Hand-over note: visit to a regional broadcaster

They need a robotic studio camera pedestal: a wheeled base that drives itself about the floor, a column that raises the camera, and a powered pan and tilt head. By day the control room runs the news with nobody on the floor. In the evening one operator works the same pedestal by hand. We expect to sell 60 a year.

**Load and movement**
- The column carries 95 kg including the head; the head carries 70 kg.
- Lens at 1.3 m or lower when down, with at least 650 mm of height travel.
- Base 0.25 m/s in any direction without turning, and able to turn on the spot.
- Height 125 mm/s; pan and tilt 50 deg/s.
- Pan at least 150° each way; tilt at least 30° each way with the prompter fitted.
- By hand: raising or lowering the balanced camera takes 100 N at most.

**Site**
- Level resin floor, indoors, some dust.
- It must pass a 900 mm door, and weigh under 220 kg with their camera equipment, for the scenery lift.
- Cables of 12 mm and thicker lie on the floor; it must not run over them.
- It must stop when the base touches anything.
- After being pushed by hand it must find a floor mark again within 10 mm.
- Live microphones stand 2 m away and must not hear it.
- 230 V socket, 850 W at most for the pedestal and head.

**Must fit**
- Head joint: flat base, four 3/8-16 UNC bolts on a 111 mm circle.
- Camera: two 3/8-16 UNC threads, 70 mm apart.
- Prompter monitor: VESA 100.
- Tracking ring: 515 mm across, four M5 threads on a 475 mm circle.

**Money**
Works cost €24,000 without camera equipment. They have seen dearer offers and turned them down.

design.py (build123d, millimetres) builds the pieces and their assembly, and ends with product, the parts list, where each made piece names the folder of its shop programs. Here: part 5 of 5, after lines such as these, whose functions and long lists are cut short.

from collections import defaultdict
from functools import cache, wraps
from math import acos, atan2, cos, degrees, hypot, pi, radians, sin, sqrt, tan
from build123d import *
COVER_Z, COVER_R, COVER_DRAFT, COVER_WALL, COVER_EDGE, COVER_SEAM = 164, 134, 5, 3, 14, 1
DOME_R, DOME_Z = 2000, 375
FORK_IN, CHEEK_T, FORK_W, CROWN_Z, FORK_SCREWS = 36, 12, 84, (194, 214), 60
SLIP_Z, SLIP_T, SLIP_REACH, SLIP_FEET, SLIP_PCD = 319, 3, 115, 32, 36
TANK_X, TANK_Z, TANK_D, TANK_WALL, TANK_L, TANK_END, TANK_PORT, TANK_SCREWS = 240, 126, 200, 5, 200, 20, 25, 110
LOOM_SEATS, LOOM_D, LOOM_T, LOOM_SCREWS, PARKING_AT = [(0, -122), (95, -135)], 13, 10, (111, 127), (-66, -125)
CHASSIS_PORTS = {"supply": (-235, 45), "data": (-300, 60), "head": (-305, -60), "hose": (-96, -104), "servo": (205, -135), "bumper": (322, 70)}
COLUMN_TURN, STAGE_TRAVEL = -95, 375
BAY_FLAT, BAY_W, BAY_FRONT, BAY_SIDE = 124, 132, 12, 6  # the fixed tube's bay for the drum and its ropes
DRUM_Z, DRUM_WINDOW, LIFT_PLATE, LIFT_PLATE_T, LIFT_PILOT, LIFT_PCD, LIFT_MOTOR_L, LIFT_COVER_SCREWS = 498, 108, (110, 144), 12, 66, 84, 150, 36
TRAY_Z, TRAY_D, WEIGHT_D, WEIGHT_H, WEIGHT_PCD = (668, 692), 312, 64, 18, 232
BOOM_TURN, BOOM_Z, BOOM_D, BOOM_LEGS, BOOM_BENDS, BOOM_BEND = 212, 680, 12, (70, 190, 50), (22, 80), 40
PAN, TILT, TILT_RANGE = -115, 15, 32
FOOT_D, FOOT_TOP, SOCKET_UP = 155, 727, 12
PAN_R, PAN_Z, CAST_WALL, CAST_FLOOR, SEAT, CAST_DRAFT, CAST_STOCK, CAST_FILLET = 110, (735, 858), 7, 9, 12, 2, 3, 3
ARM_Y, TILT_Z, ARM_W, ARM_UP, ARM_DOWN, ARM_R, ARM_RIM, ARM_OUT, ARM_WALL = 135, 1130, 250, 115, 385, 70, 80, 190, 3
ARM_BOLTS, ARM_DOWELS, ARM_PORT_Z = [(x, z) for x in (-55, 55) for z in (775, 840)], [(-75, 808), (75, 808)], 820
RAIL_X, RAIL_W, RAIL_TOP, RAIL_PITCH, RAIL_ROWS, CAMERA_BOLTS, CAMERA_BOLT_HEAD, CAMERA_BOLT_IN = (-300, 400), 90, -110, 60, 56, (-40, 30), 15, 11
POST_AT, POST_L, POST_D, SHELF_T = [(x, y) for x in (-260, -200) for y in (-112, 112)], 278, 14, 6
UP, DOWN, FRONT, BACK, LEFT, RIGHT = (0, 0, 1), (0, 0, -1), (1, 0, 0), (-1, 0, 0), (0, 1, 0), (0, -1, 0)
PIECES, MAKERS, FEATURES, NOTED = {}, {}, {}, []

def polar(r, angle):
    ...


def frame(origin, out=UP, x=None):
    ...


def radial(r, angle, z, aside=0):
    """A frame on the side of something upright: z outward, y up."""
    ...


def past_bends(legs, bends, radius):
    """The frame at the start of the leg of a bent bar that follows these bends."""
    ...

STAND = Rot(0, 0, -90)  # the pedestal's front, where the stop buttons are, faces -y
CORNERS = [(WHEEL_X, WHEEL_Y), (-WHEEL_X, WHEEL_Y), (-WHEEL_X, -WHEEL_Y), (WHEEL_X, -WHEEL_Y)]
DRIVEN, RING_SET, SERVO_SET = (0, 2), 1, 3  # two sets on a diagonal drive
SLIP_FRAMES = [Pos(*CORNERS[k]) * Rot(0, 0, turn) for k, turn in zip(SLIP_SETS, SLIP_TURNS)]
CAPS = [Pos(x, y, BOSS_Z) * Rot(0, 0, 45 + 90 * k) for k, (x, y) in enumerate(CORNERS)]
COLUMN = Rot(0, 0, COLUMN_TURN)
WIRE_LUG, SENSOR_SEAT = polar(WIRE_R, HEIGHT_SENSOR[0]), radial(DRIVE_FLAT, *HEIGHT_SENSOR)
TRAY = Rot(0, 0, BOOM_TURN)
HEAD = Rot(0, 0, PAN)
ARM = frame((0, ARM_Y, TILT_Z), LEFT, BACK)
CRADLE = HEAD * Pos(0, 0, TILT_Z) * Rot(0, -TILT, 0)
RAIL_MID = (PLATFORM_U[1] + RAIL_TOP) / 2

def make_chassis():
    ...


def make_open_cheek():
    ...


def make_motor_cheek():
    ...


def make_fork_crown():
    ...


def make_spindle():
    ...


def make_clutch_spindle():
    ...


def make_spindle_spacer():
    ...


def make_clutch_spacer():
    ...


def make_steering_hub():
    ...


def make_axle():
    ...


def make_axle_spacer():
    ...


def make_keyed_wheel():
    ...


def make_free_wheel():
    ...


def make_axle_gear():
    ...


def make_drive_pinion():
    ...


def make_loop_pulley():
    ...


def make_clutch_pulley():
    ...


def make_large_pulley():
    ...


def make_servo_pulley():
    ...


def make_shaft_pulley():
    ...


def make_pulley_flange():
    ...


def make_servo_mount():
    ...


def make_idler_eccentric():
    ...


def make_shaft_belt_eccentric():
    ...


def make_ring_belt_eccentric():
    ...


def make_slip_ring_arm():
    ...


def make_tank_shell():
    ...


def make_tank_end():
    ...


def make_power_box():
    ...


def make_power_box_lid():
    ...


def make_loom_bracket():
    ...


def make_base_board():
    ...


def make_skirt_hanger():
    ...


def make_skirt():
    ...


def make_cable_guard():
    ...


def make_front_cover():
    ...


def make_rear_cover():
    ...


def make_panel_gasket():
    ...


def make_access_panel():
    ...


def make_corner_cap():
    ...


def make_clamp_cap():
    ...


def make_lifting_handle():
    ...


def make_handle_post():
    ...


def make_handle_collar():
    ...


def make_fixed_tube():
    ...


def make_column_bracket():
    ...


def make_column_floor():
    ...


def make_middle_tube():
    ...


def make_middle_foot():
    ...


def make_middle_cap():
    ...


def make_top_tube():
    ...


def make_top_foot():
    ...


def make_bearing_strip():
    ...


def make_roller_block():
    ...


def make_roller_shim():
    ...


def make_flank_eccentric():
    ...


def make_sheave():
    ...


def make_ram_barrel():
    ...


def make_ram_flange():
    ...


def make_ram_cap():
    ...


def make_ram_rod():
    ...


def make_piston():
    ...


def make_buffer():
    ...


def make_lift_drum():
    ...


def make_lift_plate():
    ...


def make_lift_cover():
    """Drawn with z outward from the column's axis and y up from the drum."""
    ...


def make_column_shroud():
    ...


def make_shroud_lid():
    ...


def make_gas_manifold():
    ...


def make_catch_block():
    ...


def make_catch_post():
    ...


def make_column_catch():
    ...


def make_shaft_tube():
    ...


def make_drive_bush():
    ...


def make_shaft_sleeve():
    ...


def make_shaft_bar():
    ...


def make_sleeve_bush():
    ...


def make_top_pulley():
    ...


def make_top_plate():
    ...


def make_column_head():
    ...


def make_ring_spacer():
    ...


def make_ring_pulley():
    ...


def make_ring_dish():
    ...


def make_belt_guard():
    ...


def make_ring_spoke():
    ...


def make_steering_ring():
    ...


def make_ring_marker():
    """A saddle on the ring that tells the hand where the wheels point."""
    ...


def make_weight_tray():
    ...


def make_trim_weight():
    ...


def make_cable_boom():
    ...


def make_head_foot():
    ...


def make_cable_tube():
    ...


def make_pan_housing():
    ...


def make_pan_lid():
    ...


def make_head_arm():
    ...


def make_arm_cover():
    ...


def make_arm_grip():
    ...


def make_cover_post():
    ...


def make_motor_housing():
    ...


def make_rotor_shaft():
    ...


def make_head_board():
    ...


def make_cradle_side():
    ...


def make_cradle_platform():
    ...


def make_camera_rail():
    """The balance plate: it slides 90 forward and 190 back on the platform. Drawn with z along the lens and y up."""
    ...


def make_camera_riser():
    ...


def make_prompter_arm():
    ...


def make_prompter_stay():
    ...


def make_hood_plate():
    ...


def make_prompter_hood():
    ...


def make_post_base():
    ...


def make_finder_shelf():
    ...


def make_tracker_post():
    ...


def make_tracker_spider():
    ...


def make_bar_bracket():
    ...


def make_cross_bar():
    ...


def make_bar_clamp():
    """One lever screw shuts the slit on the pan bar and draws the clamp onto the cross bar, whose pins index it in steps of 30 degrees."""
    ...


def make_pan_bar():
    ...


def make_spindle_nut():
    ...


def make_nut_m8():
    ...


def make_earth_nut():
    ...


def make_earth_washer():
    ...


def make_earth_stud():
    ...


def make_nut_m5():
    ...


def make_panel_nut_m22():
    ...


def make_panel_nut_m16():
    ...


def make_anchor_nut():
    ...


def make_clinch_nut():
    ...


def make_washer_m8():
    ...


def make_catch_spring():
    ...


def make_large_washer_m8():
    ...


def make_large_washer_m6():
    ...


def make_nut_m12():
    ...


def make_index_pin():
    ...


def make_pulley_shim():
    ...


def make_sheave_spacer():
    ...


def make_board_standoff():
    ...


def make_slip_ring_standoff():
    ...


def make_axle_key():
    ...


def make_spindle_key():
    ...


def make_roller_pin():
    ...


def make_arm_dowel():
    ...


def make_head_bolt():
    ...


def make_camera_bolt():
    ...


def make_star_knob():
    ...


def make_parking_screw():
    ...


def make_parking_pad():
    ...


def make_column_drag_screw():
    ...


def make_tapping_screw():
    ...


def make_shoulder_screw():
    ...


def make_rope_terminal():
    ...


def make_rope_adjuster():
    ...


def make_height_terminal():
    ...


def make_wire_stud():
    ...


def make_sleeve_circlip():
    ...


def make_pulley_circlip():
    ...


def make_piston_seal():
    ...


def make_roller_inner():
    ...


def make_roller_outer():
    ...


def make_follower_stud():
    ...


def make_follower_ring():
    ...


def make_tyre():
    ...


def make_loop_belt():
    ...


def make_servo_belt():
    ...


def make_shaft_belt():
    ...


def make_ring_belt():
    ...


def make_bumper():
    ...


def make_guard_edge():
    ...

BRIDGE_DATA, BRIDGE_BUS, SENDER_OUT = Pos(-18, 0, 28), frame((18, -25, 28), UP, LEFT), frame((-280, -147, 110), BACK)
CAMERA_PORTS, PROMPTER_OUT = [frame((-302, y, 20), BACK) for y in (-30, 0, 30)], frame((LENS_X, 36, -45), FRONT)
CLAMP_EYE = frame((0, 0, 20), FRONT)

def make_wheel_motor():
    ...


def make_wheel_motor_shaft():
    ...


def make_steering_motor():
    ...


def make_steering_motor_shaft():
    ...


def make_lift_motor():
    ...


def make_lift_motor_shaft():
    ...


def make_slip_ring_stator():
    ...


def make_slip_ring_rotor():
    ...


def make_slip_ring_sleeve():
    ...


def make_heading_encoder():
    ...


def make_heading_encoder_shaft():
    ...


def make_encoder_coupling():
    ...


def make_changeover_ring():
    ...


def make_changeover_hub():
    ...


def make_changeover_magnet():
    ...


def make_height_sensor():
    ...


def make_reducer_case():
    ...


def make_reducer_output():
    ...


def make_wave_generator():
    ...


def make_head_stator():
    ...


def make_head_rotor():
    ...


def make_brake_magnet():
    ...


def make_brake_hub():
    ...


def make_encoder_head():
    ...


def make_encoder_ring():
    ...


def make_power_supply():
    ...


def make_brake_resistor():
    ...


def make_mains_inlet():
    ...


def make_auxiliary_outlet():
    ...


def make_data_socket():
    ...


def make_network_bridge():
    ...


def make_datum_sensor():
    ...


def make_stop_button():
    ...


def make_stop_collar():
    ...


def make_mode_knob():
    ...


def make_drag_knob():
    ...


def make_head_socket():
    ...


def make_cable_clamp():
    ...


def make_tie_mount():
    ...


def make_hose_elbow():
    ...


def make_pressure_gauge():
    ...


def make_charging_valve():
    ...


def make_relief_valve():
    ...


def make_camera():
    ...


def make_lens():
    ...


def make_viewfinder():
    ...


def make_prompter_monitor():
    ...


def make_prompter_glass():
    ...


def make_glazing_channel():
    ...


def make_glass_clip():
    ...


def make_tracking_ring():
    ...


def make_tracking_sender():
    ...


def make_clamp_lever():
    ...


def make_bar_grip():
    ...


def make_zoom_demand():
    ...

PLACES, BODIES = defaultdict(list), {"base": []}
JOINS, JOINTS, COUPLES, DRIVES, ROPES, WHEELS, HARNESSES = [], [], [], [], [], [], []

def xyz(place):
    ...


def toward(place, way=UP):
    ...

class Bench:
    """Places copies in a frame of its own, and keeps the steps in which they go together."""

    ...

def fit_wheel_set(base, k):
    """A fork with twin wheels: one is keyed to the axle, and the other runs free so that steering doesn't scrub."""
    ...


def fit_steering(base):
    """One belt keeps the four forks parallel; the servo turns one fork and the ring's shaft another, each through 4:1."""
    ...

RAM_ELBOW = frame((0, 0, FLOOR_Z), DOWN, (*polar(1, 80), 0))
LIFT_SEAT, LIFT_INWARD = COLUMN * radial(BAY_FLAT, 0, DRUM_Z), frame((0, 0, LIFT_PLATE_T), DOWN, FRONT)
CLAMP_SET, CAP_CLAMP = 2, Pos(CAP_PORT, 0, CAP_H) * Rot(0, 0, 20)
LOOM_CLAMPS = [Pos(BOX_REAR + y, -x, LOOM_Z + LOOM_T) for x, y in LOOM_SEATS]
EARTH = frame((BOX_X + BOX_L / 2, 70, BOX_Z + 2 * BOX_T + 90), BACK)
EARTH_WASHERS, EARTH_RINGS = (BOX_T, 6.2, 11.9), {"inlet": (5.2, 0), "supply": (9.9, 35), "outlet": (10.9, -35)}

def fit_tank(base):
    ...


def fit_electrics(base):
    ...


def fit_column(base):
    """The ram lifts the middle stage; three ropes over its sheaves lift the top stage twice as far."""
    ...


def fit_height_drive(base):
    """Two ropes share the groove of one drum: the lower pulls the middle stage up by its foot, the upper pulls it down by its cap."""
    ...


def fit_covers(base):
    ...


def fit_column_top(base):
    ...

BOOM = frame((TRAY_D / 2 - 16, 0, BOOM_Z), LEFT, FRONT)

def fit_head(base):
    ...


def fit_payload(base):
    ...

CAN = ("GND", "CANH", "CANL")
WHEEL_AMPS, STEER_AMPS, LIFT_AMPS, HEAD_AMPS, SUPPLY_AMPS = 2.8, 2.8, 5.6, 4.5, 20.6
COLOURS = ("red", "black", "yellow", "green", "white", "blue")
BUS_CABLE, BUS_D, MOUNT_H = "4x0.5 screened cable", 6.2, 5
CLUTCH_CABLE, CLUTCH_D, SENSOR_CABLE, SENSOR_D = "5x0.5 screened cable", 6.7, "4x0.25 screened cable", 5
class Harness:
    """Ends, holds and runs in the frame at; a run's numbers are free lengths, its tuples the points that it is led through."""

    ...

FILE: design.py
def wire_mains(box):
    h, size = Harness(box, "Mains"), "1 mm2 600 V"
    inlet, outlet = h.end("inlet", "Mains inlet-1", "spade 4.8", pitch=8), h.end("outlet", "Auxiliary outlet-1", "spade 4.8", pitch=8)
    supply = h.end("supply", "Power supply-1", "ferrule", frame((-20, -50, 45), UP, LEFT), pitch=8)
    fork, earths = h.hold(Pos(-318, -20, 152)), h.hold(Pos(-205, 0, 172) * Rot(0, 0, 80))
    h.run(inlet, 65, fork, 80, (-285, -35, 160), supply)
    h.run(outlet, 70, fork, 130, (-240, -25, 168), earths)
    h.wires((inlet, supply), size, ("L", "N"), 4, colours=("brown", "blue"))
    h.wires((inlet, outlet), size, ("L_AUX", "N_AUX"), 1, (4, 1), ("brown", "blue"))
    for end, (z, turn) in EARTH_RINGS.items():
        ring = h.end(end + " earth", "Earth stud-1", "ring M4", Rot(0, 0, turn) * frame((0, 0, z), LEFT, UP), STAND * EARTH)
        h.run(earths, 70, ring)
        h.wires((end, ring), size, ("PE",), 0, (3, 1), ("green-yellow",))


def wire_base(base):
    through = lambda port, z: (*CHASSIS_PORTS[port], z)
    h = Harness(base, "36 V supply")
    h.wires(h.run(h.end("supply", "Power supply-1", "ferrule", frame((17, 45, 45), UP, LEFT), pitch=8), 210, through("supply", 225), through("supply", 262),
                  h.deck(-210, 105, 55, 8), 95, h.deck(-135, 155, 15, 8), 110, h.deck(-35, 182, 0, 8), 100, h.deck(60, 180, 0, 8), 85, h.deck(125, 135, -40, 8), 135, (165, 102, 320),
                  h.plug("Base", "J1"), cover="twisted"), "AWG12 silicone", ("GND", "VIN"), SUPPLY_AMPS, colours=("black", "red"))
    h = Harness(base, "Brake resistor")
    h.wires(h.run(h.plug("Base", "J13"), 105, (286, 118, 315), h.end("resistor", "Brake resistor-1", "lead"), cover="twisted"), "AWG18 silicone", ("+36B", "DUMP"), 4.3)
    h = Harness(base, "Network patch")
    h.cable(h.run(h.end("coupler", "Data socket-1", "RJ45"), 350, through("data", 170), through("data", 290), (-285, 10, 335), h.end("bridge", "Network bridge-1", "RJ45", BRIDGE_DATA)),
            "Cat6 patch cable", 5)
    h = Harness(base, "Bridge bus")
    h.cable(h.run(h.plug("Base", "J7"), 165, (162, -100, 305), h.deck(85, -146, 180, 5), 107, h.deck(-20, -146, 180, 5), 103, h.deck(-120, -138, 160, 5), 175, (-200, -90, 320),
                  h.end("bridge", "Network bridge-1", "pluggable 3.81 4", BRIDGE_BUS)), SENSOR_CABLE, SENSOR_D, ("+36L", *CAN))
    h = Harness(base, "Lift bus")
    motor = h.end("motor", "Lift motor-1", "Mini-Fit 2x2", place=STAND * LIFT_SEAT * LIFT_INWARD, after="@height drive")
    h.cable(h.run(h.plug("Base", "J5"), 300, (150, -70, 328), (55, -142, 288), h.tie("Fixed tube-1", COLUMN * radial(BAY_FLAT, 0, 345) * Rot(0, 0, 90), 6.9), 255,
                  (*polar(180, COLUMN_TURN), DRUM_Z - 80), motor), "4x0.75 screened cable", 6.9, ("+36Z", *CAN), LIFT_AMPS)
    h = Harness(base, "Height sensor")
    h.cable(h.run(h.plug("Base", "J15"), 135, (150, 66, 322), h.tie("Fixed tube-1", COLUMN * SENSOR_SEAT * Pos(0, -92) * Rot(0, 0, 90), SENSOR_D), 68,
                  h.end("sensor", "Height sensor-1", "lead")), SENSOR_CABLE, SENSOR_D, ("+12V", *CAN))
    h = Harness(base, "Heading encoder")
    h.cable(h.run(h.plug("Base", "J14"), 120, (279, -125, 328), h.tie("Slip ring arm-3", SLIP_FRAMES[2] * Pos(75, 0, SLIP_Z + SLIP_T), SENSOR_D), 63,
                  h.end("encoder", "Heading encoder-1", "lead")), SENSOR_CABLE, SENSOR_D, ("+12V", *CAN))
    h = Harness(base, "Steering bus")
    h.cable(h.run(h.plug("Base", "J4"), 185, (220, -110, 320), through("servo", 270),
                  h.tie("Tank end-2", frame((CHASSIS_PORTS["servo"][0], -TANK_L / 2 - TANK_END, 205), RIGHT, DOWN), CLUTCH_D), 170,
                  h.end("motor", "Steering motor-1", "Micro-Fit 2x3")), CLUTCH_CABLE, CLUTCH_D, ("+36S", *CAN, "CLUTCH"), STEER_AMPS)
    h = Harness(base, "Head bus")
    h.cable(h.run(h.plug("Base", "J6"), 295, (215, -88, 338), (150, -150, 290), h.deck(55, -161, 180), 96, h.deck(-40, -161, 180), 102, h.deck(-140, -153, 165), 400, (-270, -110, 300), through("head", 262),
                  through("head", 200), h.end("outlet", "Head socket-1", "solder", pitch=2.5)), BUS_CABLE, BUS_D, ("+36H", *CAN), HEAD_AMPS)
    for k, at in zip(DRIVEN, SLIP_FRAMES):
        n, h, nets = k // 2 + 1, Harness(base, f"Drive bus {k + 1}"), (f"+36D{k + 1}", *CAN, "CLUTCH")
        way = ((h.plug("Base", "J3"), 200, (168, -118, 314), h.deck(100, -176, 180, 9), 165, h.deck(-60, -176, 180, 9), 200, (-150, -160, 305), (-198, -163, 330)) if k else
               (h.plug("Base", "J2"), 165, (215, 105, 325), (190, 140, 332)))
        tie = h.tie(f"Slip ring arm-{n}", at * Pos(80, 0, SLIP_Z + SLIP_T), 9)
        h.cable(h.run(*way, tie, 68, h.end("slip ring", f"Slip ring stator-{n}", "lead"), cover="ties"), CLUTCH_CABLE, CLUTCH_D, nets, WHEEL_AMPS)
        _, magnet = h.run(tie, 100, tuple((at * Pos(58, 42, SLIP_Z + 4)).position), h.end("changeover", f"Changeover magnet-{n}", "lead"))
        h.wires((way[0], magnet), "AWG24", ("+36C", "CHANGE"), 0.5, (7, 1))
        h = Harness(base, f"Fork loom {k + 1}", Pos(*CORNERS[k]))
        h.wires(h.run(h.end("slip ring", f"Slip ring rotor-{n}", "lead"), 182, (0, 0, 212), (14, 0, 197), (46, 0, 197),
                      h.tie(f"Fork crown-{k + 1}", frame((FORK_W / 2, -23, sum(CROWN_Z) / 2), FRONT, RIGHT), 5), 80, (56, -55, 180),
                      h.end("motor", f"Wheel motor-{n}", "Micro-Fit 2x3", fitted_in_place=True), cover="twisted"), "AWG20", nets, WHEEL_AMPS)
    h = Harness(base, "Datum 1")
    h.cable(h.run(h.plug("Base", "J10"), 145, (188, -122, 296), h.deck(135, -186, 200, 4.3), 120, h.deck(20, -192, 190, 4.3), 115, (-20, -228, 290), h.end("sensor", "Datum sensor-1", "lead")),
            "3x0.25 cable", 4.3, ("+12V", "GND", "DATUM1"))
    h = Harness(base, "Datum 2")
    h.cable(h.run(h.plug("Base", "J11"), 140, (198, 118, 298), h.deck(145, 175, 135, 4.3), 170, (55, 240, 290), h.end("sensor", "Datum sensor-2", "lead")),
            "3x0.25 cable", 4.3, ("+12V", "GND", "DATUM2"))
    h = Harness(base, "Bumper lead")
    board, edge = h.plug("Base", "J12", fitted_in_place=True), h.end("edge", "Bumper-1", "lead", place=STAND)
    guard, fork = h.end("guard edge", "Guard edge-1", "lead", place=STAND), h.hold(Pos(365, 70, 172) * Rot(0, 45, 0))
    h.run(board, 207, (308, 45, 298), through("bumper", 255), through("bumper", 215), fork, 60, edge, cover="twisted")
    h.run(fork, 184, (390, 70, 110), (395, 70, 40), guard, cover="twisted")
    h.wires((board, edge), "AWG24", ("EDGE",), 0.2)
    h.wires((edge, guard), "AWG24", ("EDGE_LINK",), 0.2, (2, 1), COLOURS[2:])  # crimped, so that both edges lie in series
    h.wires((board, guard), "AWG24", ("COIL",), 0.2, (2, 2), COLOURS[1:])
    h = Harness(base, "Charging hose")
    h.cable(h.run(h.end("manifold", "Hose elbow-4", "fitting"), 120, h.tie("Fixed tube-1", COLUMN * frame((104, -BAY_W / 2, 370), RIGHT, DOWN), 6), 325, through("hose", 260), through("hose", 220),
                  h.tie("Fixed tube-1", COLUMN * radial(BAY_FLAT, 0, 125, 20), 6), 225, h.end("tank", "Hose elbow-2", "fitting")), "PA hose", 6, amps=0)
    h = Harness(base, "Ram hose")
    h.cable(h.run(h.end("ram", "Hose elbow-3", "fitting"), 64, h.tie("Column floor-1", RAM_ELBOW * Pos(80, 0), 6), 300, (65, 165, 35), (150, 145, 90), h.end("tank", "Hose elbow-1", "fitting")),
            "PA hose", 6, amps=0)


def wire_cover(cover):
    def under_dome(x, y):
        normal = Vector(x, y, sqrt((DOME_R - COVER_WALL - 0.04) ** 2 - x * x - y * y))
        return frame(normal + (0, 0, DOME_Z - DOME_R), -normal, (normal.Z, 0, -x))
    for n, s, ref, loop, mode in ((1, 1, "J8", ("+36L", "STOP"), ("CLUTCH", "+36C")), (2, -1, "J9", ("STOP", "EDGE"), ("MODE", "GND"))):
        h = Harness(cover, f"Cover side {n}")
        board, stop, knob = h.plug("Base", ref, after="@top cover"), h.end("stop", f"Stop button-{n}", "ferrule", pitch=10), h.end("knob", f"Mode knob-{n}", "JST XH 4")
        front, rear = (h.tie(half, under_dome(x, s * 195), 4) for half, x in (("Front cover-1", 130), ("Rear cover-1", -130)))
        h.run(board, 248, (252, s * 70, 322), (215, s * 110, 336), (178, s * 160, 340), front, 270, (0, s * 195, 355), rear, 180, (-235, s * 236, 340), knob, cover="ties")
        h.run(stop, 195, (235, s * 236, 340), front)
        h.wires((board, stop), "AWG22", loop)
        h.wires((board, knob), "AWG24", (*mode, "+12V", f"LAMP{n}"), 0.5, pins=(3, 1), colours=COLOURS[2:])


def wire_head(head):
    port = lambda x, z: [(x, y, ARM_PORT_Z + z) for y in (ARM_Y - 18, ARM_Y + 14)]
    in_arm = lambda h, x: h.tie("Head arm-1", ARM * Pos(x, -272, CAST_FLOOR) * Rot(0, 0, 90), 4)
    h = Harness(head, "Pan axis loom", HEAD)
    potted = h.hold(HEAD.inverse() * TRAY * Pos(45, 0, TRAY_Z[1] + SOCKET_UP - 3.5), by="glue", on="Head foot-1")
    h.wires(h.run(h.end("inlet", "Head socket-2", "solder", pitch=2), 23, potted, 230, (0, 0, FOOT_TOP - 12), (0, 0, 838), (0, 10, 852),
                  h.tie("Encoder head-1", Pos(0, 32, PAN_Z[0] + SEAT + 86) * Rot(0, 0, 90), 4), 170, *port(5, 5), in_arm(h, -25), 80, h.plug("Head", "J1"), cover="twisted"),
            "AWG20 flex", ("+36H", *CAN[:1]), HEAD_AMPS)
    h.wires(("inlet", "J1"), "AWG24 flex", CAN[1:], pins=(3, 3), colours=COLOURS[2:])
    for n, axis, power, signal in ((1, "PAN", "J2", "J4"), (2, "TILT", "J3", "J5")):
        h = Harness(head, f"{axis.title()} motor", HEAD)
        board, motor, brake = h.plug("Head", power, fitted_in_place=True), h.end("motor", f"Head stator-{n}", "lead"), h.end("brake", f"Brake magnet-{n}", "JST PH 2", fitted_in_place=True)
        if axis == "PAN":
            fork = h.hold(Pos(-4, 90, 810) * Rot(0, 0, 90))
            h.run(motor, 65, fork, 115, *port(-4, -5), in_arm(h, 25), 75, board)
            h.run(brake, 60, fork)
        else:
            fork = h.hold(frame((-20, ARM_Y + 66, TILT_Z - 82), FRONT, DOWN))
            h.run(motor, 60, fork, 55, board)
            h.run(brake, 60, fork)
        h.wires((board, motor), "AWG22", [f"{axis}_{phase}" for phase in "UVW"], 2)
        h.wires((board, brake), "AWG24", ("VM", f"{axis}_BRAKE"), pins=(4, 1), colours=COLOURS[4:])
        h = Harness(head, f"{axis.title()} encoder", HEAD)
        encoder, sensor, board = h.end("encoder", f"Encoder head-{n}", "JST PH 6"), h.end("torque sensor", f"Reducer case-{n}", "lead"), h.plug("Head", signal)
        if axis == "PAN":
            fork = h.hold(Pos(-5, 100, ARM_PORT_Z + 5) * Rot(0, 0, 90))
            h.run(encoder, 65, fork, 90, *port(-3, 5), in_arm(h, 0), 75, board, cover="twisted")
            h.run(sensor, 100, (10, 70, 790), fork, cover="twisted")
        else:
            h.run(encoder, 115, board, cover="twisted")
            h.run(sensor, 75, board, cover="twisted")
        h.wires((encoder, board), "AWG26", ("+5V", "GND", *[f"{axis}_{line}" for line in ("CLK_P", "CLK_N", "DATA_P", "DATA_N")]))
        h.wires((sensor, board), "AWG26", ("+5V", "GND", f"{axis}_TORQUE"), pins=(1, 7))
    h = Harness(head, "Drag control", HEAD)
    h.wires(h.run(h.end("knob", "Drag knob-1", "solder", pitch=4), 90, h.plug("Head", "J6"), cover="twisted"), "AWG26", ("+3V3", "DRAG", "GND"))


def wire_outside(base):
    def lead(name, start, end, way):
        h = Harness(base, name, CRADLE)
        h.cable(h.run(h.end("a", *start), *way(h), h.end("b", *end)), "camera accessory cable", 5, amps=1)
    rail = lambda h, x, s: h.tie("Camera rail-1", frame((x, s * RAIL_W / 2, RAIL_MID), (0, s, 0), FRONT), 5)
    post = lambda h, u: h.hold(frame((POST_AT[0][0], POST_AT[0][1] - POST_D / 2 - 2.6, u), FRONT, DOWN), tie="Tracker post-5")
    plug = "push-pull"
    lead("Viewfinder lead", ("Camera-1", plug, CAMERA_PORTS[2]), ("Viewfinder-1", plug), lambda h: [130, (-378, 30, 55)])
    lead("Tracking data", ("Camera-1", plug, CAMERA_PORTS[0]), ("Tracking sender-1", plug, SENDER_OUT), lambda h: [195, (-385, -88, 15)])
    lead("Tracking lead", ("Tracking ring-1", plug), ("Tracking sender-1", plug), lambda h: [220, post(h, 260), 175, (-245, -145, 170)])
    lead("Prompter lead", ("Camera-1", plug, PROMPTER_OUT), ("Prompter monitor-1", plug), lambda h: [160, rail(h, 215, 1), 405, (310, 95, -215), (440, 120, -255)])
    lead("Zoom lead", ("Lens-1", plug), ("Zoom demand-1", "lead"), lambda h: [160, rail(h, 30, -1), 165, rail(h, -130, -1), 350, (-270, -150, -175)])

    # The loop on the rear of the base pays out as the column rises; the camera's cable has slack for pan and tilt.
    h = Harness(base, "Floor loom")
    on_boom = lambda leg, along: h.hold(TRAY * BOOM * past_bends(BOOM_LEGS, BOOM_BENDS[:leg], BOOM_BEND) * Pos(along, -BOOM_D / 2 - 6), tie="Cable boom-1")
    mains, data = h.end("mains", "Mains inlet-1", "C13", Pos(-9, 0, 3)), h.end("data", "Data socket-1", "RJ45", Pos(0, 0, 4))
    outlet, inlet = (h.end(name, f"Head socket-{n}", "M12 power 4", Pos(0, 0, 12)) for n, name in ((1, "outlet"), (2, "inlet")))
    camera = h.end("camera", "Camera-1", plug)
    h.entry["ends"]["wall"] = {"by": "open", "at": xyz(STAND * Pos(-850, -900, LOOM_D / 2)), "out": toward(STAND, (-0.2, 1, 0))}
    clamp, fork = (h.hold(at * Pos(CLAMP_EYE.position), by=f"Cable clamp-{n}") for n, at in enumerate(LOOM_CLAMPS, 1))
    root, knee, tip = on_boom(0, 60), on_boom(1, 170), on_boom(2, 35)
    housing = h.tie("Pan lid-1", HEAD * Pos(40, -55, PAN_Z[1] + 14) * Rot(0, 0, -20), 5)
    corner = h.hold(CAPS[CLAMP_SET] * CAP_CLAMP * Pos(CLAMP_EYE.position), by="Cable clamp-3")
    h.run(clamp, 1535, (-775, 50, 60), (-990, 50, 15), (-1055, -100, 7), (-985, -340, 7), (-890, -700, 7), "wall", cover="red braid")
    h.run(mains, 94, clamp)
    h.run(data, 125, clamp)
    h.run(clamp, 180, (-465, -50, 85), fork)
    h.run(outlet, 110, fork)
    h.run(fork, 700, (-625, -170, 105), (-585, -335, 195), (-480, -385, 320), (-370, -350, 395), corner, cover="red braid")
    h.run(corner, 1010, (-270, -100, 385), (-340, 110, 365), (-450, 60, 340), (-420, -130, 365), tip, 130, knee, 116, on_boom(1, 55), 85, root, cover="braid")
    h.run(root, 66, inlet)
    h.run(root, 575, (-150, -20, 730), (-230, 10, 790), (-200, -110, 865), housing, 730, (-60, 130, 900), (20, 360, 900), camera)
    h.cable((mains, "wall"), "mains cable 3x1", 7, amps=5)
    h.cable((data, "wall"), "Cat6 cable", 5.5)
    h.cable((camera, "wall"), "hybrid camera robot cable", 5, amps=1)
    h.cable((outlet, inlet), "4x0.5 screened robot cable", BUS_D, ("+36H", *CAN), HEAD_AMPS)


PEDESTAL = Bench("pedestal", STAND)
PEDESTAL.put("Chassis")
LOOP_PULLEYS = [fit_wheel_set(PEDESTAL, k) for k in range(4)]
for stage in (fit_tank, fit_electrics, fit_steering, fit_column, wire_base, fit_covers, fit_height_drive, fit_column_top, fit_head, fit_payload, wire_outside):
    stage(PEDESTAL)

if __name__ == "__main__":
    assembly = Compound(children=[
        *[at * make_chassis() for at in PLACES["Chassis"]],  # Chassis
        *[at * make_steering_hub() for at in PLACES["Steering hub"]],  # Steering hub
        *[at * make_spindle_spacer() for at in PLACES["Spindle spacer"]],  # Spindle spacer
        *[at * make_axle() for at in PLACES["Axle"]],  # Axle
        *[at * make_keyed_wheel() for at in PLACES["Keyed wheel"]],  # Keyed wheel
        *[at * make_free_wheel() for at in PLACES["Free wheel"]],  # Free wheel
        *[at * make_fork_crown() for at in PLACES["Fork crown"]],  # Fork crown
        *[at * make_clutch_spindle() for at in PLACES["Clutch spindle"]],  # Clutch spindle
        *[at * make_axle_spacer() for at in PLACES["Axle spacer"]],  # Axle spacer
        *[at * make_motor_cheek() for at in PLACES["Motor cheek"]],  # Motor cheek
        *[at * make_open_cheek() for at in PLACES["Open cheek"]],  # Open cheek
        *[at * make_axle_gear() for at in PLACES["Axle gear"]],  # Axle gear
        *[at * make_drive_pinion() for at in PLACES["Drive pinion"]],  # Drive pinion
        *[at * make_clutch_pulley() for at in PLACES["Clutch pulley"]],  # Clutch pulley
        *[at * make_clutch_spacer() for at in PLACES["Clutch spacer"]],  # Clutch spacer
        *[at * make_spindle() for at in PLACES["Spindle"]],  # Spindle
        *[at * make_loop_pulley() for at in PLACES["Loop pulley"]],  # Loop pulley
        *[at * make_tank_shell() for at in PLACES["Tank shell"]],  # Tank shell
        *[at * make_tank_end() for at in PLACES["Tank end"]],  # Tank end
        *[at * make_power_box() for at in PLACES["Power box"]],  # Power box
        *[at * make_base_board() for at in PLACES["Base board"]],  # Base board
        *[at * make_idler_eccentric() for at in PLACES["Idler eccentric"]],  # Idler eccentric
        *[at * make_large_pulley() for at in PLACES["Large pulley"]],  # Large pulley
        *[at * make_servo_mount() for at in PLACES["Servo mount"]],  # Servo mount
        *[at * make_servo_pulley() for at in PLACES["Servo pulley"]],  # Servo pulley
        *[at * make_pulley_flange() for at in PLACES["Pulley flange"]],  # Pulley flange
        *[at * make_shaft_tube() for at in PLACES["Shaft tube"]],  # Shaft tube
        *[at * make_shaft_pulley() for at in PLACES["Shaft pulley"]],  # Shaft pulley
        *[at * make_drive_bush() for at in PLACES["Drive bush"]],  # Drive bush
        *[at * make_shaft_belt_eccentric() for at in PLACES["Shaft belt eccentric"]],  # Shaft belt eccentric
        *[at * make_slip_ring_arm() for at in PLACES["Slip ring arm"]],  # Slip ring arm
        *[at * make_ram_barrel() for at in PLACES["Ram barrel"]],  # Ram barrel
        *[at * make_ram_cap() for at in PLACES["Ram cap"]],  # Ram cap
        *[at * make_ram_flange() for at in PLACES["Ram flange"]],  # Ram flange
        *[at * make_piston() for at in PLACES["Piston"]],  # Piston
        *[at * make_ram_rod() for at in PLACES["Ram rod"]],  # Ram rod
        *[at * make_middle_foot() for at in PLACES["Middle foot"]],  # Middle foot
        *[at * make_buffer() for at in PLACES["Buffer"]],  # Buffer
        *[at * make_top_tube() for at in PLACES["Top tube"]],  # Top tube
        *[at * make_bearing_strip() for at in PLACES["Bearing strip"]],  # Bearing strip
        *[at * make_top_foot() for at in PLACES["Top foot"]],  # Top foot
        *[at * make_middle_tube() for at in PLACES["Middle tube"]],  # Middle tube
        *[at * make_sheave() for at in PLACES["Sheave"]],  # Sheave
        *[at * make_roller_shim() for at in PLACES["Roller shim"]],  # Roller shim
        *[at * make_roller_block() for at in PLACES["Roller block"]],  # Roller block
        *[at * make_flank_eccentric() for at in PLACES["Flank eccentric"]],  # Flank eccentric
        *[at * make_fixed_tube() for at in PLACES["Fixed tube"]],  # Fixed tube
        *[at * make_column_floor() for at in PLACES["Column floor"]],  # Column floor
        *[at * make_column_bracket() for at in PLACES["Column bracket"]],  # Column bracket
        *[at * make_catch_block() for at in PLACES["Catch block"]],  # Catch block
        *[at * make_gas_manifold() for at in PLACES["Gas manifold"]],  # Gas manifold
        *[at * make_power_box_lid() for at in PLACES["Power box lid"]],  # Power box lid
        *[at * make_loom_bracket() for at in PLACES["Loom bracket"]],  # Loom bracket
        *[at * make_handle_post() for at in PLACES["Handle post"]],  # Handle post
        *[at * make_skirt_hanger() for at in PLACES["Skirt hanger"]],  # Skirt hanger
        *[at * make_skirt() for at in PLACES["Skirt"]],  # Skirt
        *[at * make_cable_guard() for at in PLACES["Cable guard"]],  # Cable guard
        *[at * make_front_cover() for at in PLACES["Front cover"]],  # Front cover
        *[at * make_rear_cover() for at in PLACES["Rear cover"]],  # Rear cover
        *[at * make_panel_gasket() for at in PLACES["Panel gasket"]],  # Panel gasket
        *[at * make_access_panel() for at in PLACES["Access panel"]],  # Access panel
        *[at * make_corner_cap() for at in PLACES["Corner cap"]],  # Corner cap
        *[at * make_clamp_cap() for at in PLACES["Clamp cap"]],  # Clamp cap
        *[at * make_handle_collar() for at in PLACES["Handle collar"]],  # Handle collar
        *[at * make_lifting_handle() for at in PLACES["Lifting handle"]],  # Lifting handle
        *[at * make_lift_plate() for at in PLACES["Lift plate"]],  # Lift plate
        *[at * make_lift_drum() for at in PLACES["Lift drum"]],  # Lift drum
        *[at * make_column_shroud() for at in PLACES["Column shroud"]],  # Column shroud
        *[at * make_shroud_lid() for at in PLACES["Shroud lid"]],  # Shroud lid
        *[at * make_catch_post() for at in PLACES["Catch post"]],  # Catch post
        *[at * make_column_catch() for at in PLACES["Column catch"]],  # Column catch
        *[at * make_lift_cover() for at in PLACES["Lift cover"]],  # Lift cover
        *[at * make_middle_cap() for at in PLACES["Middle cap"]],  # Middle cap
        *[at * make_sleeve_bush() for at in PLACES["Sleeve bush"]],  # Sleeve bush
        *[at * make_shaft_sleeve() for at in PLACES["Shaft sleeve"]],  # Shaft sleeve
        *[at * make_top_plate() for at in PLACES["Top plate"]],  # Top plate
        *[at * make_top_pulley() for at in PLACES["Top pulley"]],  # Top pulley
        *[at * make_shaft_bar() for at in PLACES["Shaft bar"]],  # Shaft bar
        *[at * make_belt_guard() for at in PLACES["Belt guard"]],  # Belt guard
        *[at * make_ring_pulley() for at in PLACES["Ring pulley"]],  # Ring pulley
        *[at * make_column_head() for at in PLACES["Column head"]],  # Column head
        *[at * make_ring_spacer() for at in PLACES["Ring spacer"]],  # Ring spacer
        *[at * make_ring_belt_eccentric() for at in PLACES["Ring belt eccentric"]],  # Ring belt eccentric
        *[at * make_ring_dish() for at in PLACES["Ring dish"]],  # Ring dish
        *[at * make_ring_spoke() for at in PLACES["Ring spoke"]],  # Ring spoke
        *[at * make_steering_ring() for at in PLACES["Steering ring"]],  # Steering ring
        *[at * make_ring_marker() for at in PLACES["Ring marker"]],  # Ring marker
        *[at * make_weight_tray() for at in PLACES["Weight tray"]],  # Weight tray
        *[at * make_cable_boom() for at in PLACES["Cable boom"]],  # Cable boom
        *[at * make_trim_weight() for at in PLACES["Trim weight"]],  # Trim weight
        *[at * make_pan_housing() for at in PLACES["Pan housing"]],  # Pan housing
        *[at * make_head_arm() for at in PLACES["Head arm"]],  # Head arm
        *[at * make_rotor_shaft() for at in PLACES["Rotor shaft"]],  # Rotor shaft
        *[at * make_motor_housing() for at in PLACES["Motor housing"]],  # Motor housing
        *[at * make_head_foot() for at in PLACES["Head foot"]],  # Head foot
        *[at * make_cable_tube() for at in PLACES["Cable tube"]],  # Cable tube
        *[at * make_head_board() for at in PLACES["Head board"]],  # Head board
        *[at * make_cover_post() for at in PLACES["Cover post"]],  # Cover post
        *[at * make_pan_lid() for at in PLACES["Pan lid"]],  # Pan lid
        *[at * make_arm_cover() for at in PLACES["Arm cover"]],  # Arm cover
        *[at * make_arm_grip() for at in PLACES["Arm grip"]],  # Arm grip
        *[at * make_cradle_platform() for at in PLACES["Cradle platform"]],  # Cradle platform
        *[at * make_cradle_side() for at in PLACES["Cradle side"]],  # Cradle side
        *[at * make_camera_rail() for at in PLACES["Camera rail"]],  # Camera rail
        *[at * make_post_base() for at in PLACES["Post base"]],  # Post base
        *[at * make_camera_riser() for at in PLACES["Camera riser"]],  # Camera riser
        *[at * make_tracker_post() for at in PLACES["Tracker post"]],  # Tracker post
        *[at * make_finder_shelf() for at in PLACES["Finder shelf"]],  # Finder shelf
        *[at * make_tracker_spider() for at in PLACES["Tracker spider"]],  # Tracker spider
        *[at * make_prompter_arm() for at in PLACES["Prompter arm"]],  # Prompter arm
        *[at * make_prompter_stay() for at in PLACES["Prompter stay"]],  # Prompter stay
        *[at * make_prompter_hood() for at in PLACES["Prompter hood"]],  # Prompter hood
        *[at * make_hood_plate() for at in PLACES["Hood plate"]],  # Hood plate
        *[at * make_cross_bar() for at in PLACES["Cross bar"]],  # Cross bar
        *[at * make_bar_bracket() for at in PLACES["Bar bracket"]],  # Bar bracket
        *[at * make_bar_clamp() for at in PLACES["Bar clamp"]],  # Bar clamp
        *[at * make_pan_bar() for at in PLACES["Pan bar"]],  # Pan bar
        *[at * make_axle_key() for at in PLACES["Axle key"]],  # Axle key
        *[at * make_tyre() for at in PLACES["Tyre"]],  # Tyre
        *[at * make_wheel_motor() for at in PLACES["Wheel motor"]],  # Wheel motor
        *[at * make_wheel_motor_shaft() for at in PLACES["Wheel motor shaft"]],  # Wheel motor shaft
        *[at * make_large_washer_m6() for at in PLACES["Large washer M6"]],  # Large washer M6
        *[at * make_spindle_key() for at in PLACES["Spindle key"]],  # Spindle key
        *[at * make_changeover_ring() for at in PLACES["Changeover ring"]],  # Changeover ring
        *[at * make_changeover_hub() for at in PLACES["Changeover hub"]],  # Changeover hub
        *[at * make_changeover_magnet() for at in PLACES["Changeover magnet"]],  # Changeover magnet
        *[at * make_spindle_nut() for at in PLACES["Spindle nut"]],  # Spindle nut
        *[at * make_pulley_shim() for at in PLACES["Pulley shim"]],  # Pulley shim
        *[at * make_hose_elbow() for at in PLACES["Hose elbow"]],  # Hose elbow
        *[at * make_clinch_nut() for at in PLACES["Clinch nut"]],  # Clinch nut
        *[at * make_earth_stud() for at in PLACES["Earth stud"]],  # Earth stud
        *[at * make_earth_washer() for at in PLACES["Earth washer"]],  # Earth washer
        *[at * make_earth_nut() for at in PLACES["Earth nut"]],  # Earth nut
        *[at * make_power_supply() for at in PLACES["Power supply"]],  # Power supply
        *[at * make_mains_inlet() for at in PLACES["Mains inlet"]],  # Mains inlet
        *[at * make_auxiliary_outlet() for at in PLACES["Auxiliary outlet"]],  # Auxiliary outlet
        *[at * make_data_socket() for at in PLACES["Data socket"]],  # Data socket
        *[at * make_panel_nut_m22() for at in PLACES["Panel nut M22"]],  # Panel nut M22
        *[at * make_head_socket() for at in PLACES["Head socket"]],  # Head socket
        *[at * make_panel_nut_m16() for at in PLACES["Panel nut M16"]],  # Panel nut M16
        *[at * make_board_standoff() for at in PLACES["Board standoff"]],  # Board standoff
        *[at * make_brake_resistor() for at in PLACES["Brake resistor"]],  # Brake resistor
        *[at * make_network_bridge() for at in PLACES["Network bridge"]],  # Network bridge
        *[at * make_datum_sensor() for at in PLACES["Datum sensor"]],  # Datum sensor
        *[at * make_loop_belt() for at in PLACES["Loop belt"]],  # Loop belt
        *[at * make_steering_motor() for at in PLACES["Steering motor"]],  # Steering motor
        *[at * make_steering_motor_shaft() for at in PLACES["Steering motor shaft"]],  # Steering motor shaft
        *[at * make_servo_belt() for at in PLACES["Servo belt"]],  # Servo belt
        *[at * make_shaft_belt() for at in PLACES["Shaft belt"]],  # Shaft belt
        *[at * make_slip_ring_standoff() for at in PLACES["Slip ring standoff"]],  # Slip ring standoff
        *[at * make_slip_ring_stator() for at in PLACES["Slip ring stator"]],  # Slip ring stator
        *[at * make_slip_ring_rotor() for at in PLACES["Slip ring rotor"]],  # Slip ring rotor
        *[at * make_slip_ring_sleeve() for at in PLACES["Slip ring sleeve"]],  # Slip ring sleeve
        *[at * make_heading_encoder() for at in PLACES["Heading encoder"]],  # Heading encoder
        *[at * make_heading_encoder_shaft() for at in PLACES["Heading encoder shaft"]],  # Heading encoder shaft
        *[at * make_encoder_coupling() for at in PLACES["Encoder coupling"]],  # Encoder coupling
        *[at * make_piston_seal() for at in PLACES["Piston seal"]],  # Piston seal
        *[at * make_height_terminal() for at in PLACES["Height terminal"]],  # Height terminal
        *[at * make_nut_m8() for at in PLACES["Nut M8"]],  # Nut M8
        *[at * make_wire_stud() for at in PLACES["Wire stud"]],  # Wire stud
        *[at * make_rope_terminal() for at in PLACES["Rope terminal"]],  # Rope terminal
        *[at * make_shoulder_screw() for at in PLACES["Shoulder screw"]],  # Shoulder screw
        *[at * make_sheave_spacer() for at in PLACES["Sheave spacer"]],  # Sheave spacer
        *[at * make_roller_inner() for at in PLACES["Roller inner"]],  # Roller inner
        *[at * make_roller_outer() for at in PLACES["Roller outer"]],  # Roller outer
        *[at * make_roller_pin() for at in PLACES["Roller pin"]],  # Roller pin
        *[at * make_follower_stud() for at in PLACES["Follower stud"]],  # Follower stud
        *[at * make_follower_ring() for at in PLACES["Follower ring"]],  # Follower ring
        *[at * make_rope_adjuster() for at in PLACES["Rope adjuster"]],  # Rope adjuster
        *[at * make_nut_m5() for at in PLACES["Nut M5"]],  # Nut M5
        *[at * make_height_sensor() for at in PLACES["Height sensor"]],  # Height sensor
        *[at * make_relief_valve() for at in PLACES["Relief valve"]],  # Relief valve
        *[at * make_tie_mount() for at in PLACES["Tie mount"]],  # Tie mount
        *[at * make_parking_screw() for at in PLACES["Parking screw"]],  # Parking screw
        *[at * make_nut_m12() for at in PLACES["Nut M12"]],  # Nut M12
        *[at * make_parking_pad() for at in PLACES["Parking pad"]],  # Parking pad
        *[at * make_cable_clamp() for at in PLACES["Cable clamp"]],  # Cable clamp
        *[at * make_bumper() for at in PLACES["Bumper"]],  # Bumper
        *[at * make_guard_edge() for at in PLACES["Guard edge"]],  # Guard edge
        *[at * make_anchor_nut() for at in PLACES["Anchor nut"]],  # Anchor nut
        *[at * make_stop_collar() for at in PLACES["Stop collar"]],  # Stop collar
        *[at * make_stop_button() for at in PLACES["Stop button"]],  # Stop button
        *[at * make_tapping_screw() for at in PLACES["Tapping screw"]],  # Tapping screw
        *[at * make_mode_knob() for at in PLACES["Mode knob"]],  # Mode knob
        *[at * make_lift_motor() for at in PLACES["Lift motor"]],  # Lift motor
        *[at * make_lift_motor_shaft() for at in PLACES["Lift motor shaft"]],  # Lift motor shaft
        *[at * make_catch_spring() for at in PLACES["Catch spring"]],  # Catch spring
        *[at * make_large_washer_m8() for at in PLACES["Large washer M8"]],  # Large washer M8
        *[at * make_pressure_gauge() for at in PLACES["Pressure gauge"]],  # Pressure gauge
        *[at * make_charging_valve() for at in PLACES["Charging valve"]],  # Charging valve
        *[at * make_column_drag_screw() for at in PLACES["Column drag screw"]],  # Column drag screw
        *[at * make_sleeve_circlip() for at in PLACES["Sleeve circlip"]],  # Sleeve circlip
        *[at * make_pulley_circlip() for at in PLACES["Pulley circlip"]],  # Pulley circlip
        *[at * make_head_bolt() for at in PLACES["Head bolt"]],  # Head bolt
        *[at * make_ring_belt() for at in PLACES["Ring belt"]],  # Ring belt
        *[at * make_arm_dowel() for at in PLACES["Arm dowel"]],  # Arm dowel
        *[at * make_reducer_case() for at in PLACES["Reducer case"]],  # Reducer case
        *[at * make_reducer_output() for at in PLACES["Reducer output"]],  # Reducer output
        *[at * make_wave_generator() for at in PLACES["Wave generator"]],  # Wave generator
        *[at * make_head_stator() for at in PLACES["Head stator"]],  # Head stator
        *[at * make_head_rotor() for at in PLACES["Head rotor"]],  # Head rotor
        *[at * make_brake_magnet() for at in PLACES["Brake magnet"]],  # Brake magnet
        *[at * make_brake_hub() for at in PLACES["Brake hub"]],  # Brake hub
        *[at * make_encoder_head() for at in PLACES["Encoder head"]],  # Encoder head
        *[at * make_encoder_ring() for at in PLACES["Encoder ring"]],  # Encoder ring
        *[at * make_drag_knob() for at in PLACES["Drag knob"]],  # Drag knob
        *[at * make_camera() for at in PLACES["Camera"]],  # Camera
        *[at * make_lens() for at in PLACES["Lens"]],  # Lens
        *[at * make_camera_bolt() for at in PLACES["Camera bolt"]],  # Camera bolt
        *[at * make_tracking_sender() for at in PLACES["Tracking sender"]],  # Tracking sender
        *[at * make_washer_m8() for at in PLACES["Washer M8"]],  # Washer M8
        *[at * make_viewfinder() for at in PLACES["Viewfinder"]],  # Viewfinder
        *[at * make_tracking_ring() for at in PLACES["Tracking ring"]],  # Tracking ring
        *[at * make_star_knob() for at in PLACES["Star knob"]],  # Star knob
        *[at * make_prompter_glass() for at in PLACES["Prompter glass"]],  # Prompter glass
        *[at * make_glazing_channel() for at in PLACES["Glazing channel"]],  # Glazing channel
        *[at * make_glass_clip() for at in PLACES["Glass clip"]],  # Glass clip
        *[at * make_prompter_monitor() for at in PLACES["Prompter monitor"]],  # Prompter monitor
        *[at * make_index_pin() for at in PLACES["Index pin"]],  # Index pin
        *[at * make_clamp_lever() for at in PLACES["Clamp lever"]],  # Clamp lever
        *[at * make_bar_grip() for at in PLACES["Bar grip"]],  # Bar grip
        *[at * make_zoom_demand() for at in PLACES["Zoom demand"]],  # Zoom demand
        *[at * MAKERS["Bearing 6005 inner"]() for at in PLACES["Bearing 6005 inner"]],  # Bearing 6005 inner
        *[at * MAKERS["Bearing 6005 outer"]() for at in PLACES["Bearing 6005 outer"]],  # Bearing 6005 outer
        *[at * MAKERS["Cap screw M6x30"]() for at in PLACES["Cap screw M6x30"]],  # Cap screw M6x30
        *[at * MAKERS["Bearing 6002 inner"]() for at in PLACES["Bearing 6002 inner"]],  # Bearing 6002 inner
        *[at * MAKERS["Bearing 6002 outer"]() for at in PLACES["Bearing 6002 outer"]],  # Bearing 6002 outer
        *[at * MAKERS["Cap screw M6x20"]() for at in PLACES["Cap screw M6x20"]],  # Cap screw M6x20
        *[at * MAKERS["Cap screw M6x16"]() for at in PLACES["Cap screw M6x16"]],  # Cap screw M6x16
        *[at * MAKERS["Cap screw M5x16"]() for at in PLACES["Cap screw M5x16"]],  # Cap screw M5x16
        *[at * MAKERS["Button screw M6x14"]() for at in PLACES["Button screw M6x14"]],  # Button screw M6x14
        *[at * MAKERS["Cap screw M5x12"]() for at in PLACES["Cap screw M5x12"]],  # Cap screw M5x12
        *[at * MAKERS["Button screw M4x8"]() for at in PLACES["Button screw M4x8"]],  # Button screw M4x8
        *[at * MAKERS["Cap screw M5x25"]() for at in PLACES["Cap screw M5x25"]],  # Cap screw M5x25
        *[at * MAKERS["Button screw M3x6"]() for at in PLACES["Button screw M3x6"]],  # Button screw M3x6
        *[at * MAKERS["Button screw M4x10"]() for at in PLACES["Button screw M4x10"]],  # Button screw M4x10
        *[at * MAKERS["Cap screw M8x45"]() for at in PLACES["Cap screw M8x45"]],  # Cap screw M8x45
        *[at * MAKERS["Bearing 6204 inner"]() for at in PLACES["Bearing 6204 inner"]],  # Bearing 6204 inner
        *[at * MAKERS["Bearing 6204 outer"]() for at in PLACES["Bearing 6204 outer"]],  # Bearing 6204 outer
        *[at * MAKERS["Button screw M5x16"]() for at in PLACES["Button screw M5x16"]],  # Button screw M5x16

        *[at * MAKERS["Set screw M6x12"]() for at in PLACES["Set screw M6x12"]],  # Set screw M6x12
        *[at * MAKERS["Cap screw M6x65"]() for at in PLACES["Cap screw M6x65"]],  # Cap screw M6x65
        *[at * MAKERS["Cap screw M8x16"]() for at in PLACES["Cap screw M8x16"]],  # Cap screw M8x16
        *[at * MAKERS["Button screw M5x12"]() for at in PLACES["Button screw M5x12"]],  # Button screw M5x12
        *[at * MAKERS["Cap screw M5x18"]() for at in PLACES["Cap screw M5x18"]],  # Cap screw M5x18
        *[at * MAKERS["Sunk screw M5x20"]() for at in PLACES["Sunk screw M5x20"]],  # Sunk screw M5x20
        *[at * MAKERS["Bearing 608 inner"]() for at in PLACES["Bearing 608 inner"]],  # Bearing 608 inner
        *[at * MAKERS["Bearing 608 outer"]() for at in PLACES["Bearing 608 outer"]],  # Bearing 608 outer
        *[at * MAKERS["Cap screw M5x20"]() for at in PLACES["Cap screw M5x20"]],  # Cap screw M5x20
        *[at * MAKERS["Cap screw M6x25"]() for at in PLACES["Cap screw M6x25"]],  # Cap screw M6x25
        *[at * MAKERS["Cap screw M8x25"]() for at in PLACES["Cap screw M8x25"]],  # Cap screw M8x25
        *[at * MAKERS["Cap screw M8x30"]() for at in PLACES["Cap screw M8x30"]],  # Cap screw M8x30
        *[at * MAKERS["Cap screw M4x40"]() for at in PLACES["Cap screw M4x40"]],  # Cap screw M4x40
        *[at * MAKERS["Cap screw M5x30"]() for at in PLACES["Cap screw M5x30"]],  # Cap screw M5x30
        *[at * MAKERS["Cap screw M8x35"]() for at in PLACES["Cap screw M8x35"]],  # Cap screw M8x35
        *[at * MAKERS["Button screw M4x12"]() for at in PLACES["Button screw M4x12"]],  # Button screw M4x12
        *[at * MAKERS["Button screw M5x25"]() for at in PLACES["Button screw M5x25"]],  # Button screw M5x25
        *[at * MAKERS["Sunk screw M6x25"]() for at in PLACES["Sunk screw M6x25"]],  # Sunk screw M6x25
        *[at * MAKERS["Button screw M8x25"]() for at in PLACES["Button screw M8x25"]],  # Button screw M8x25
        *[at * MAKERS["Sunk screw M5x12"]() for at in PLACES["Sunk screw M5x12"]],  # Sunk screw M5x12
        *[at * MAKERS["Sunk screw M5x16"]() for at in PLACES["Sunk screw M5x16"]],  # Sunk screw M5x16
        *[at * MAKERS["Bearing 3804 inner"]() for at in PLACES["Bearing 3804 inner"]],  # Bearing 3804 inner
        *[at * MAKERS["Bearing 3804 outer"]() for at in PLACES["Bearing 3804 outer"]],  # Bearing 3804 outer
        *[at * MAKERS["Set screw M4x12"]() for at in PLACES["Set screw M4x12"]],  # Set screw M4x12
        *[at * MAKERS["Bearing 61826 inner"]() for at in PLACES["Bearing 61826 inner"]],  # Bearing 61826 inner
        *[at * MAKERS["Bearing 61826 outer"]() for at in PLACES["Bearing 61826 outer"]],  # Bearing 61826 outer
        *[at * MAKERS["Cap screw M6x70"]() for at in PLACES["Cap screw M6x70"]],  # Cap screw M6x70
        *[at * MAKERS["Bearing 6805 inner"]() for at in PLACES["Bearing 6805 inner"]],  # Bearing 6805 inner
        *[at * MAKERS["Bearing 6805 outer"]() for at in PLACES["Bearing 6805 outer"]],  # Bearing 6805 outer
        *[at * MAKERS["Cap screw M3x30"]() for at in PLACES["Cap screw M3x30"]],  # Cap screw M3x30
        *[at * MAKERS["Cap screw M4x16"]() for at in PLACES["Cap screw M4x16"]],  # Cap screw M4x16
        *[at * MAKERS["Cap screw M8x20"]() for at in PLACES["Cap screw M8x20"]],  # Cap screw M8x20
        *[at * MAKERS["Button screw M5x8"]() for at in PLACES["Button screw M5x8"]],  # Button screw M5x8
        *[at * MAKERS["Button screw M5x20"]() for at in PLACES["Button screw M5x20"]],  # Button screw M5x20
        *[at * MAKERS["Cap screw M4x30"]() for at in PLACES["Cap screw M4x30"]],  # Cap screw M4x30
    ])

    product = {
        "name": "Robotic studio camera pedestal",
        "yearly": 60,
        "pieces": {name: PIECES[name] | ({"threads": FEATURES[name]["threads"]} if FEATURES[name]["threads"] else {}) for name in PLACES},
        "bodies": BODIES,
        "joins": JOINS,
        "joints": JOINTS,
        "couples": COUPLES,
        "stops": [{"joint": "lift", "at": 0, "between": ["Buffer-2", "Column floor-1"]},
                  {"joint": "lift", "at": STAGE_TRAVEL, "between": ["Buffer-1", "Piston-1"]}],
        "drives": DRIVES,
        "rolls": {"along": toward(STAND, FRONT), "wheels": WHEELS},
        "tools": [{"on": "Cradle platform-1", "at": xyz(STAND * CRADLE), "payload_kg": 70}],
        "carries": [{"on": ["Weight tray-1"], "newtons": 932}],
        # Supply rails:
        #   230 V mains, 6.3 A fuse and two-pole switch in the inlet: power supply, and the auxiliary outlet, which is not live when off
        #   36 V 22 A from the power supply, 25 A fuse on the base board; all loads at their ratings take 20.6 A, and the board holds the total to 20.7 A
        #   +36M, through the stop relays K1 and K2 in series (35 A at 60 V DC, mirror contacts read back, precharged); both stop buttons (J8, J9)
        #     and the bumper with the guard's edge (J12) lie in series with their coils; from 43 V a chopper puts braking energy into the resistor (J13, 5 A fuse)
        #   from +36M, each through its own fuse: +36D1, +36D3 (wheels) and +36S (steering) 4 A, +36Z (lift) 7.5 A, +36H (head) 5 A
        #   +36C, 2 A fuse: changeover magnets, and through the manual/robot knob the clutches of wheels and steering
        #   +36L, 1 A fuse: network bridge (J7), relay coils, and 12 V 0.5 A for lamps, sensors and the 3.3 V logic
        #   in the head: a 5 A fuse, and 5 V 0.5 A for encoders, torque sensors and the 3.3 V logic; its power comes as 36 V, not as mains
        # Drivers and inputs:
        #   wheel motors, brakes, clutches and encoders: own amplifiers; base J2, J3, Drive bus, slip ring, Fork loom; changeover magnets: Drive bus
        #   steering and lift motors, clutch, brake and encoders: own amplifiers; base J4, J5, Steering bus, Lift bus
        #   absolute heading and height, behind the clutches: base J14, J15
        #   mode knobs and lamps: base J8, J9, Cover side; datum sensors: J10, J11
        #   head: base J6, Head bus, Floor loom, Pan axis loom, head J1
        #   pan and tilt motors (2 A, 2.8 A peak) and brakes: L6234 (5 A peak) and brake switches, head J2, J3
        #   encoders, each on its own RS-422 port, and torque sensors: head J4, J5; drag knob: J6
        "cables": ROPES,
        "harnesses": HARNESSES,
        "order": PEDESTAL.steps,
        "show": [{"move": {"roll": 400, "lift": 120, "tilt": -TILT}, "seconds": 1.7},
                 {"move": {"lift": 240, "pan": 70, "steer": 90}, "seconds": 1.7},
                 {"move": {"lift": 120, "tilt": -35, "pan": 0, "steer": 0}, "seconds": 1.7},
                 {"move": {"lift": 0, "tilt": 0, "roll": 0}, "seconds": 1.7}],
        "spec": {"grams": 180000, "volts": 230, "watts": 850,
                 "loads": [{"in": vessel, "bar": 17.5} for vessel in ("Tank shell-1", "Ram barrel-1")]},
    }
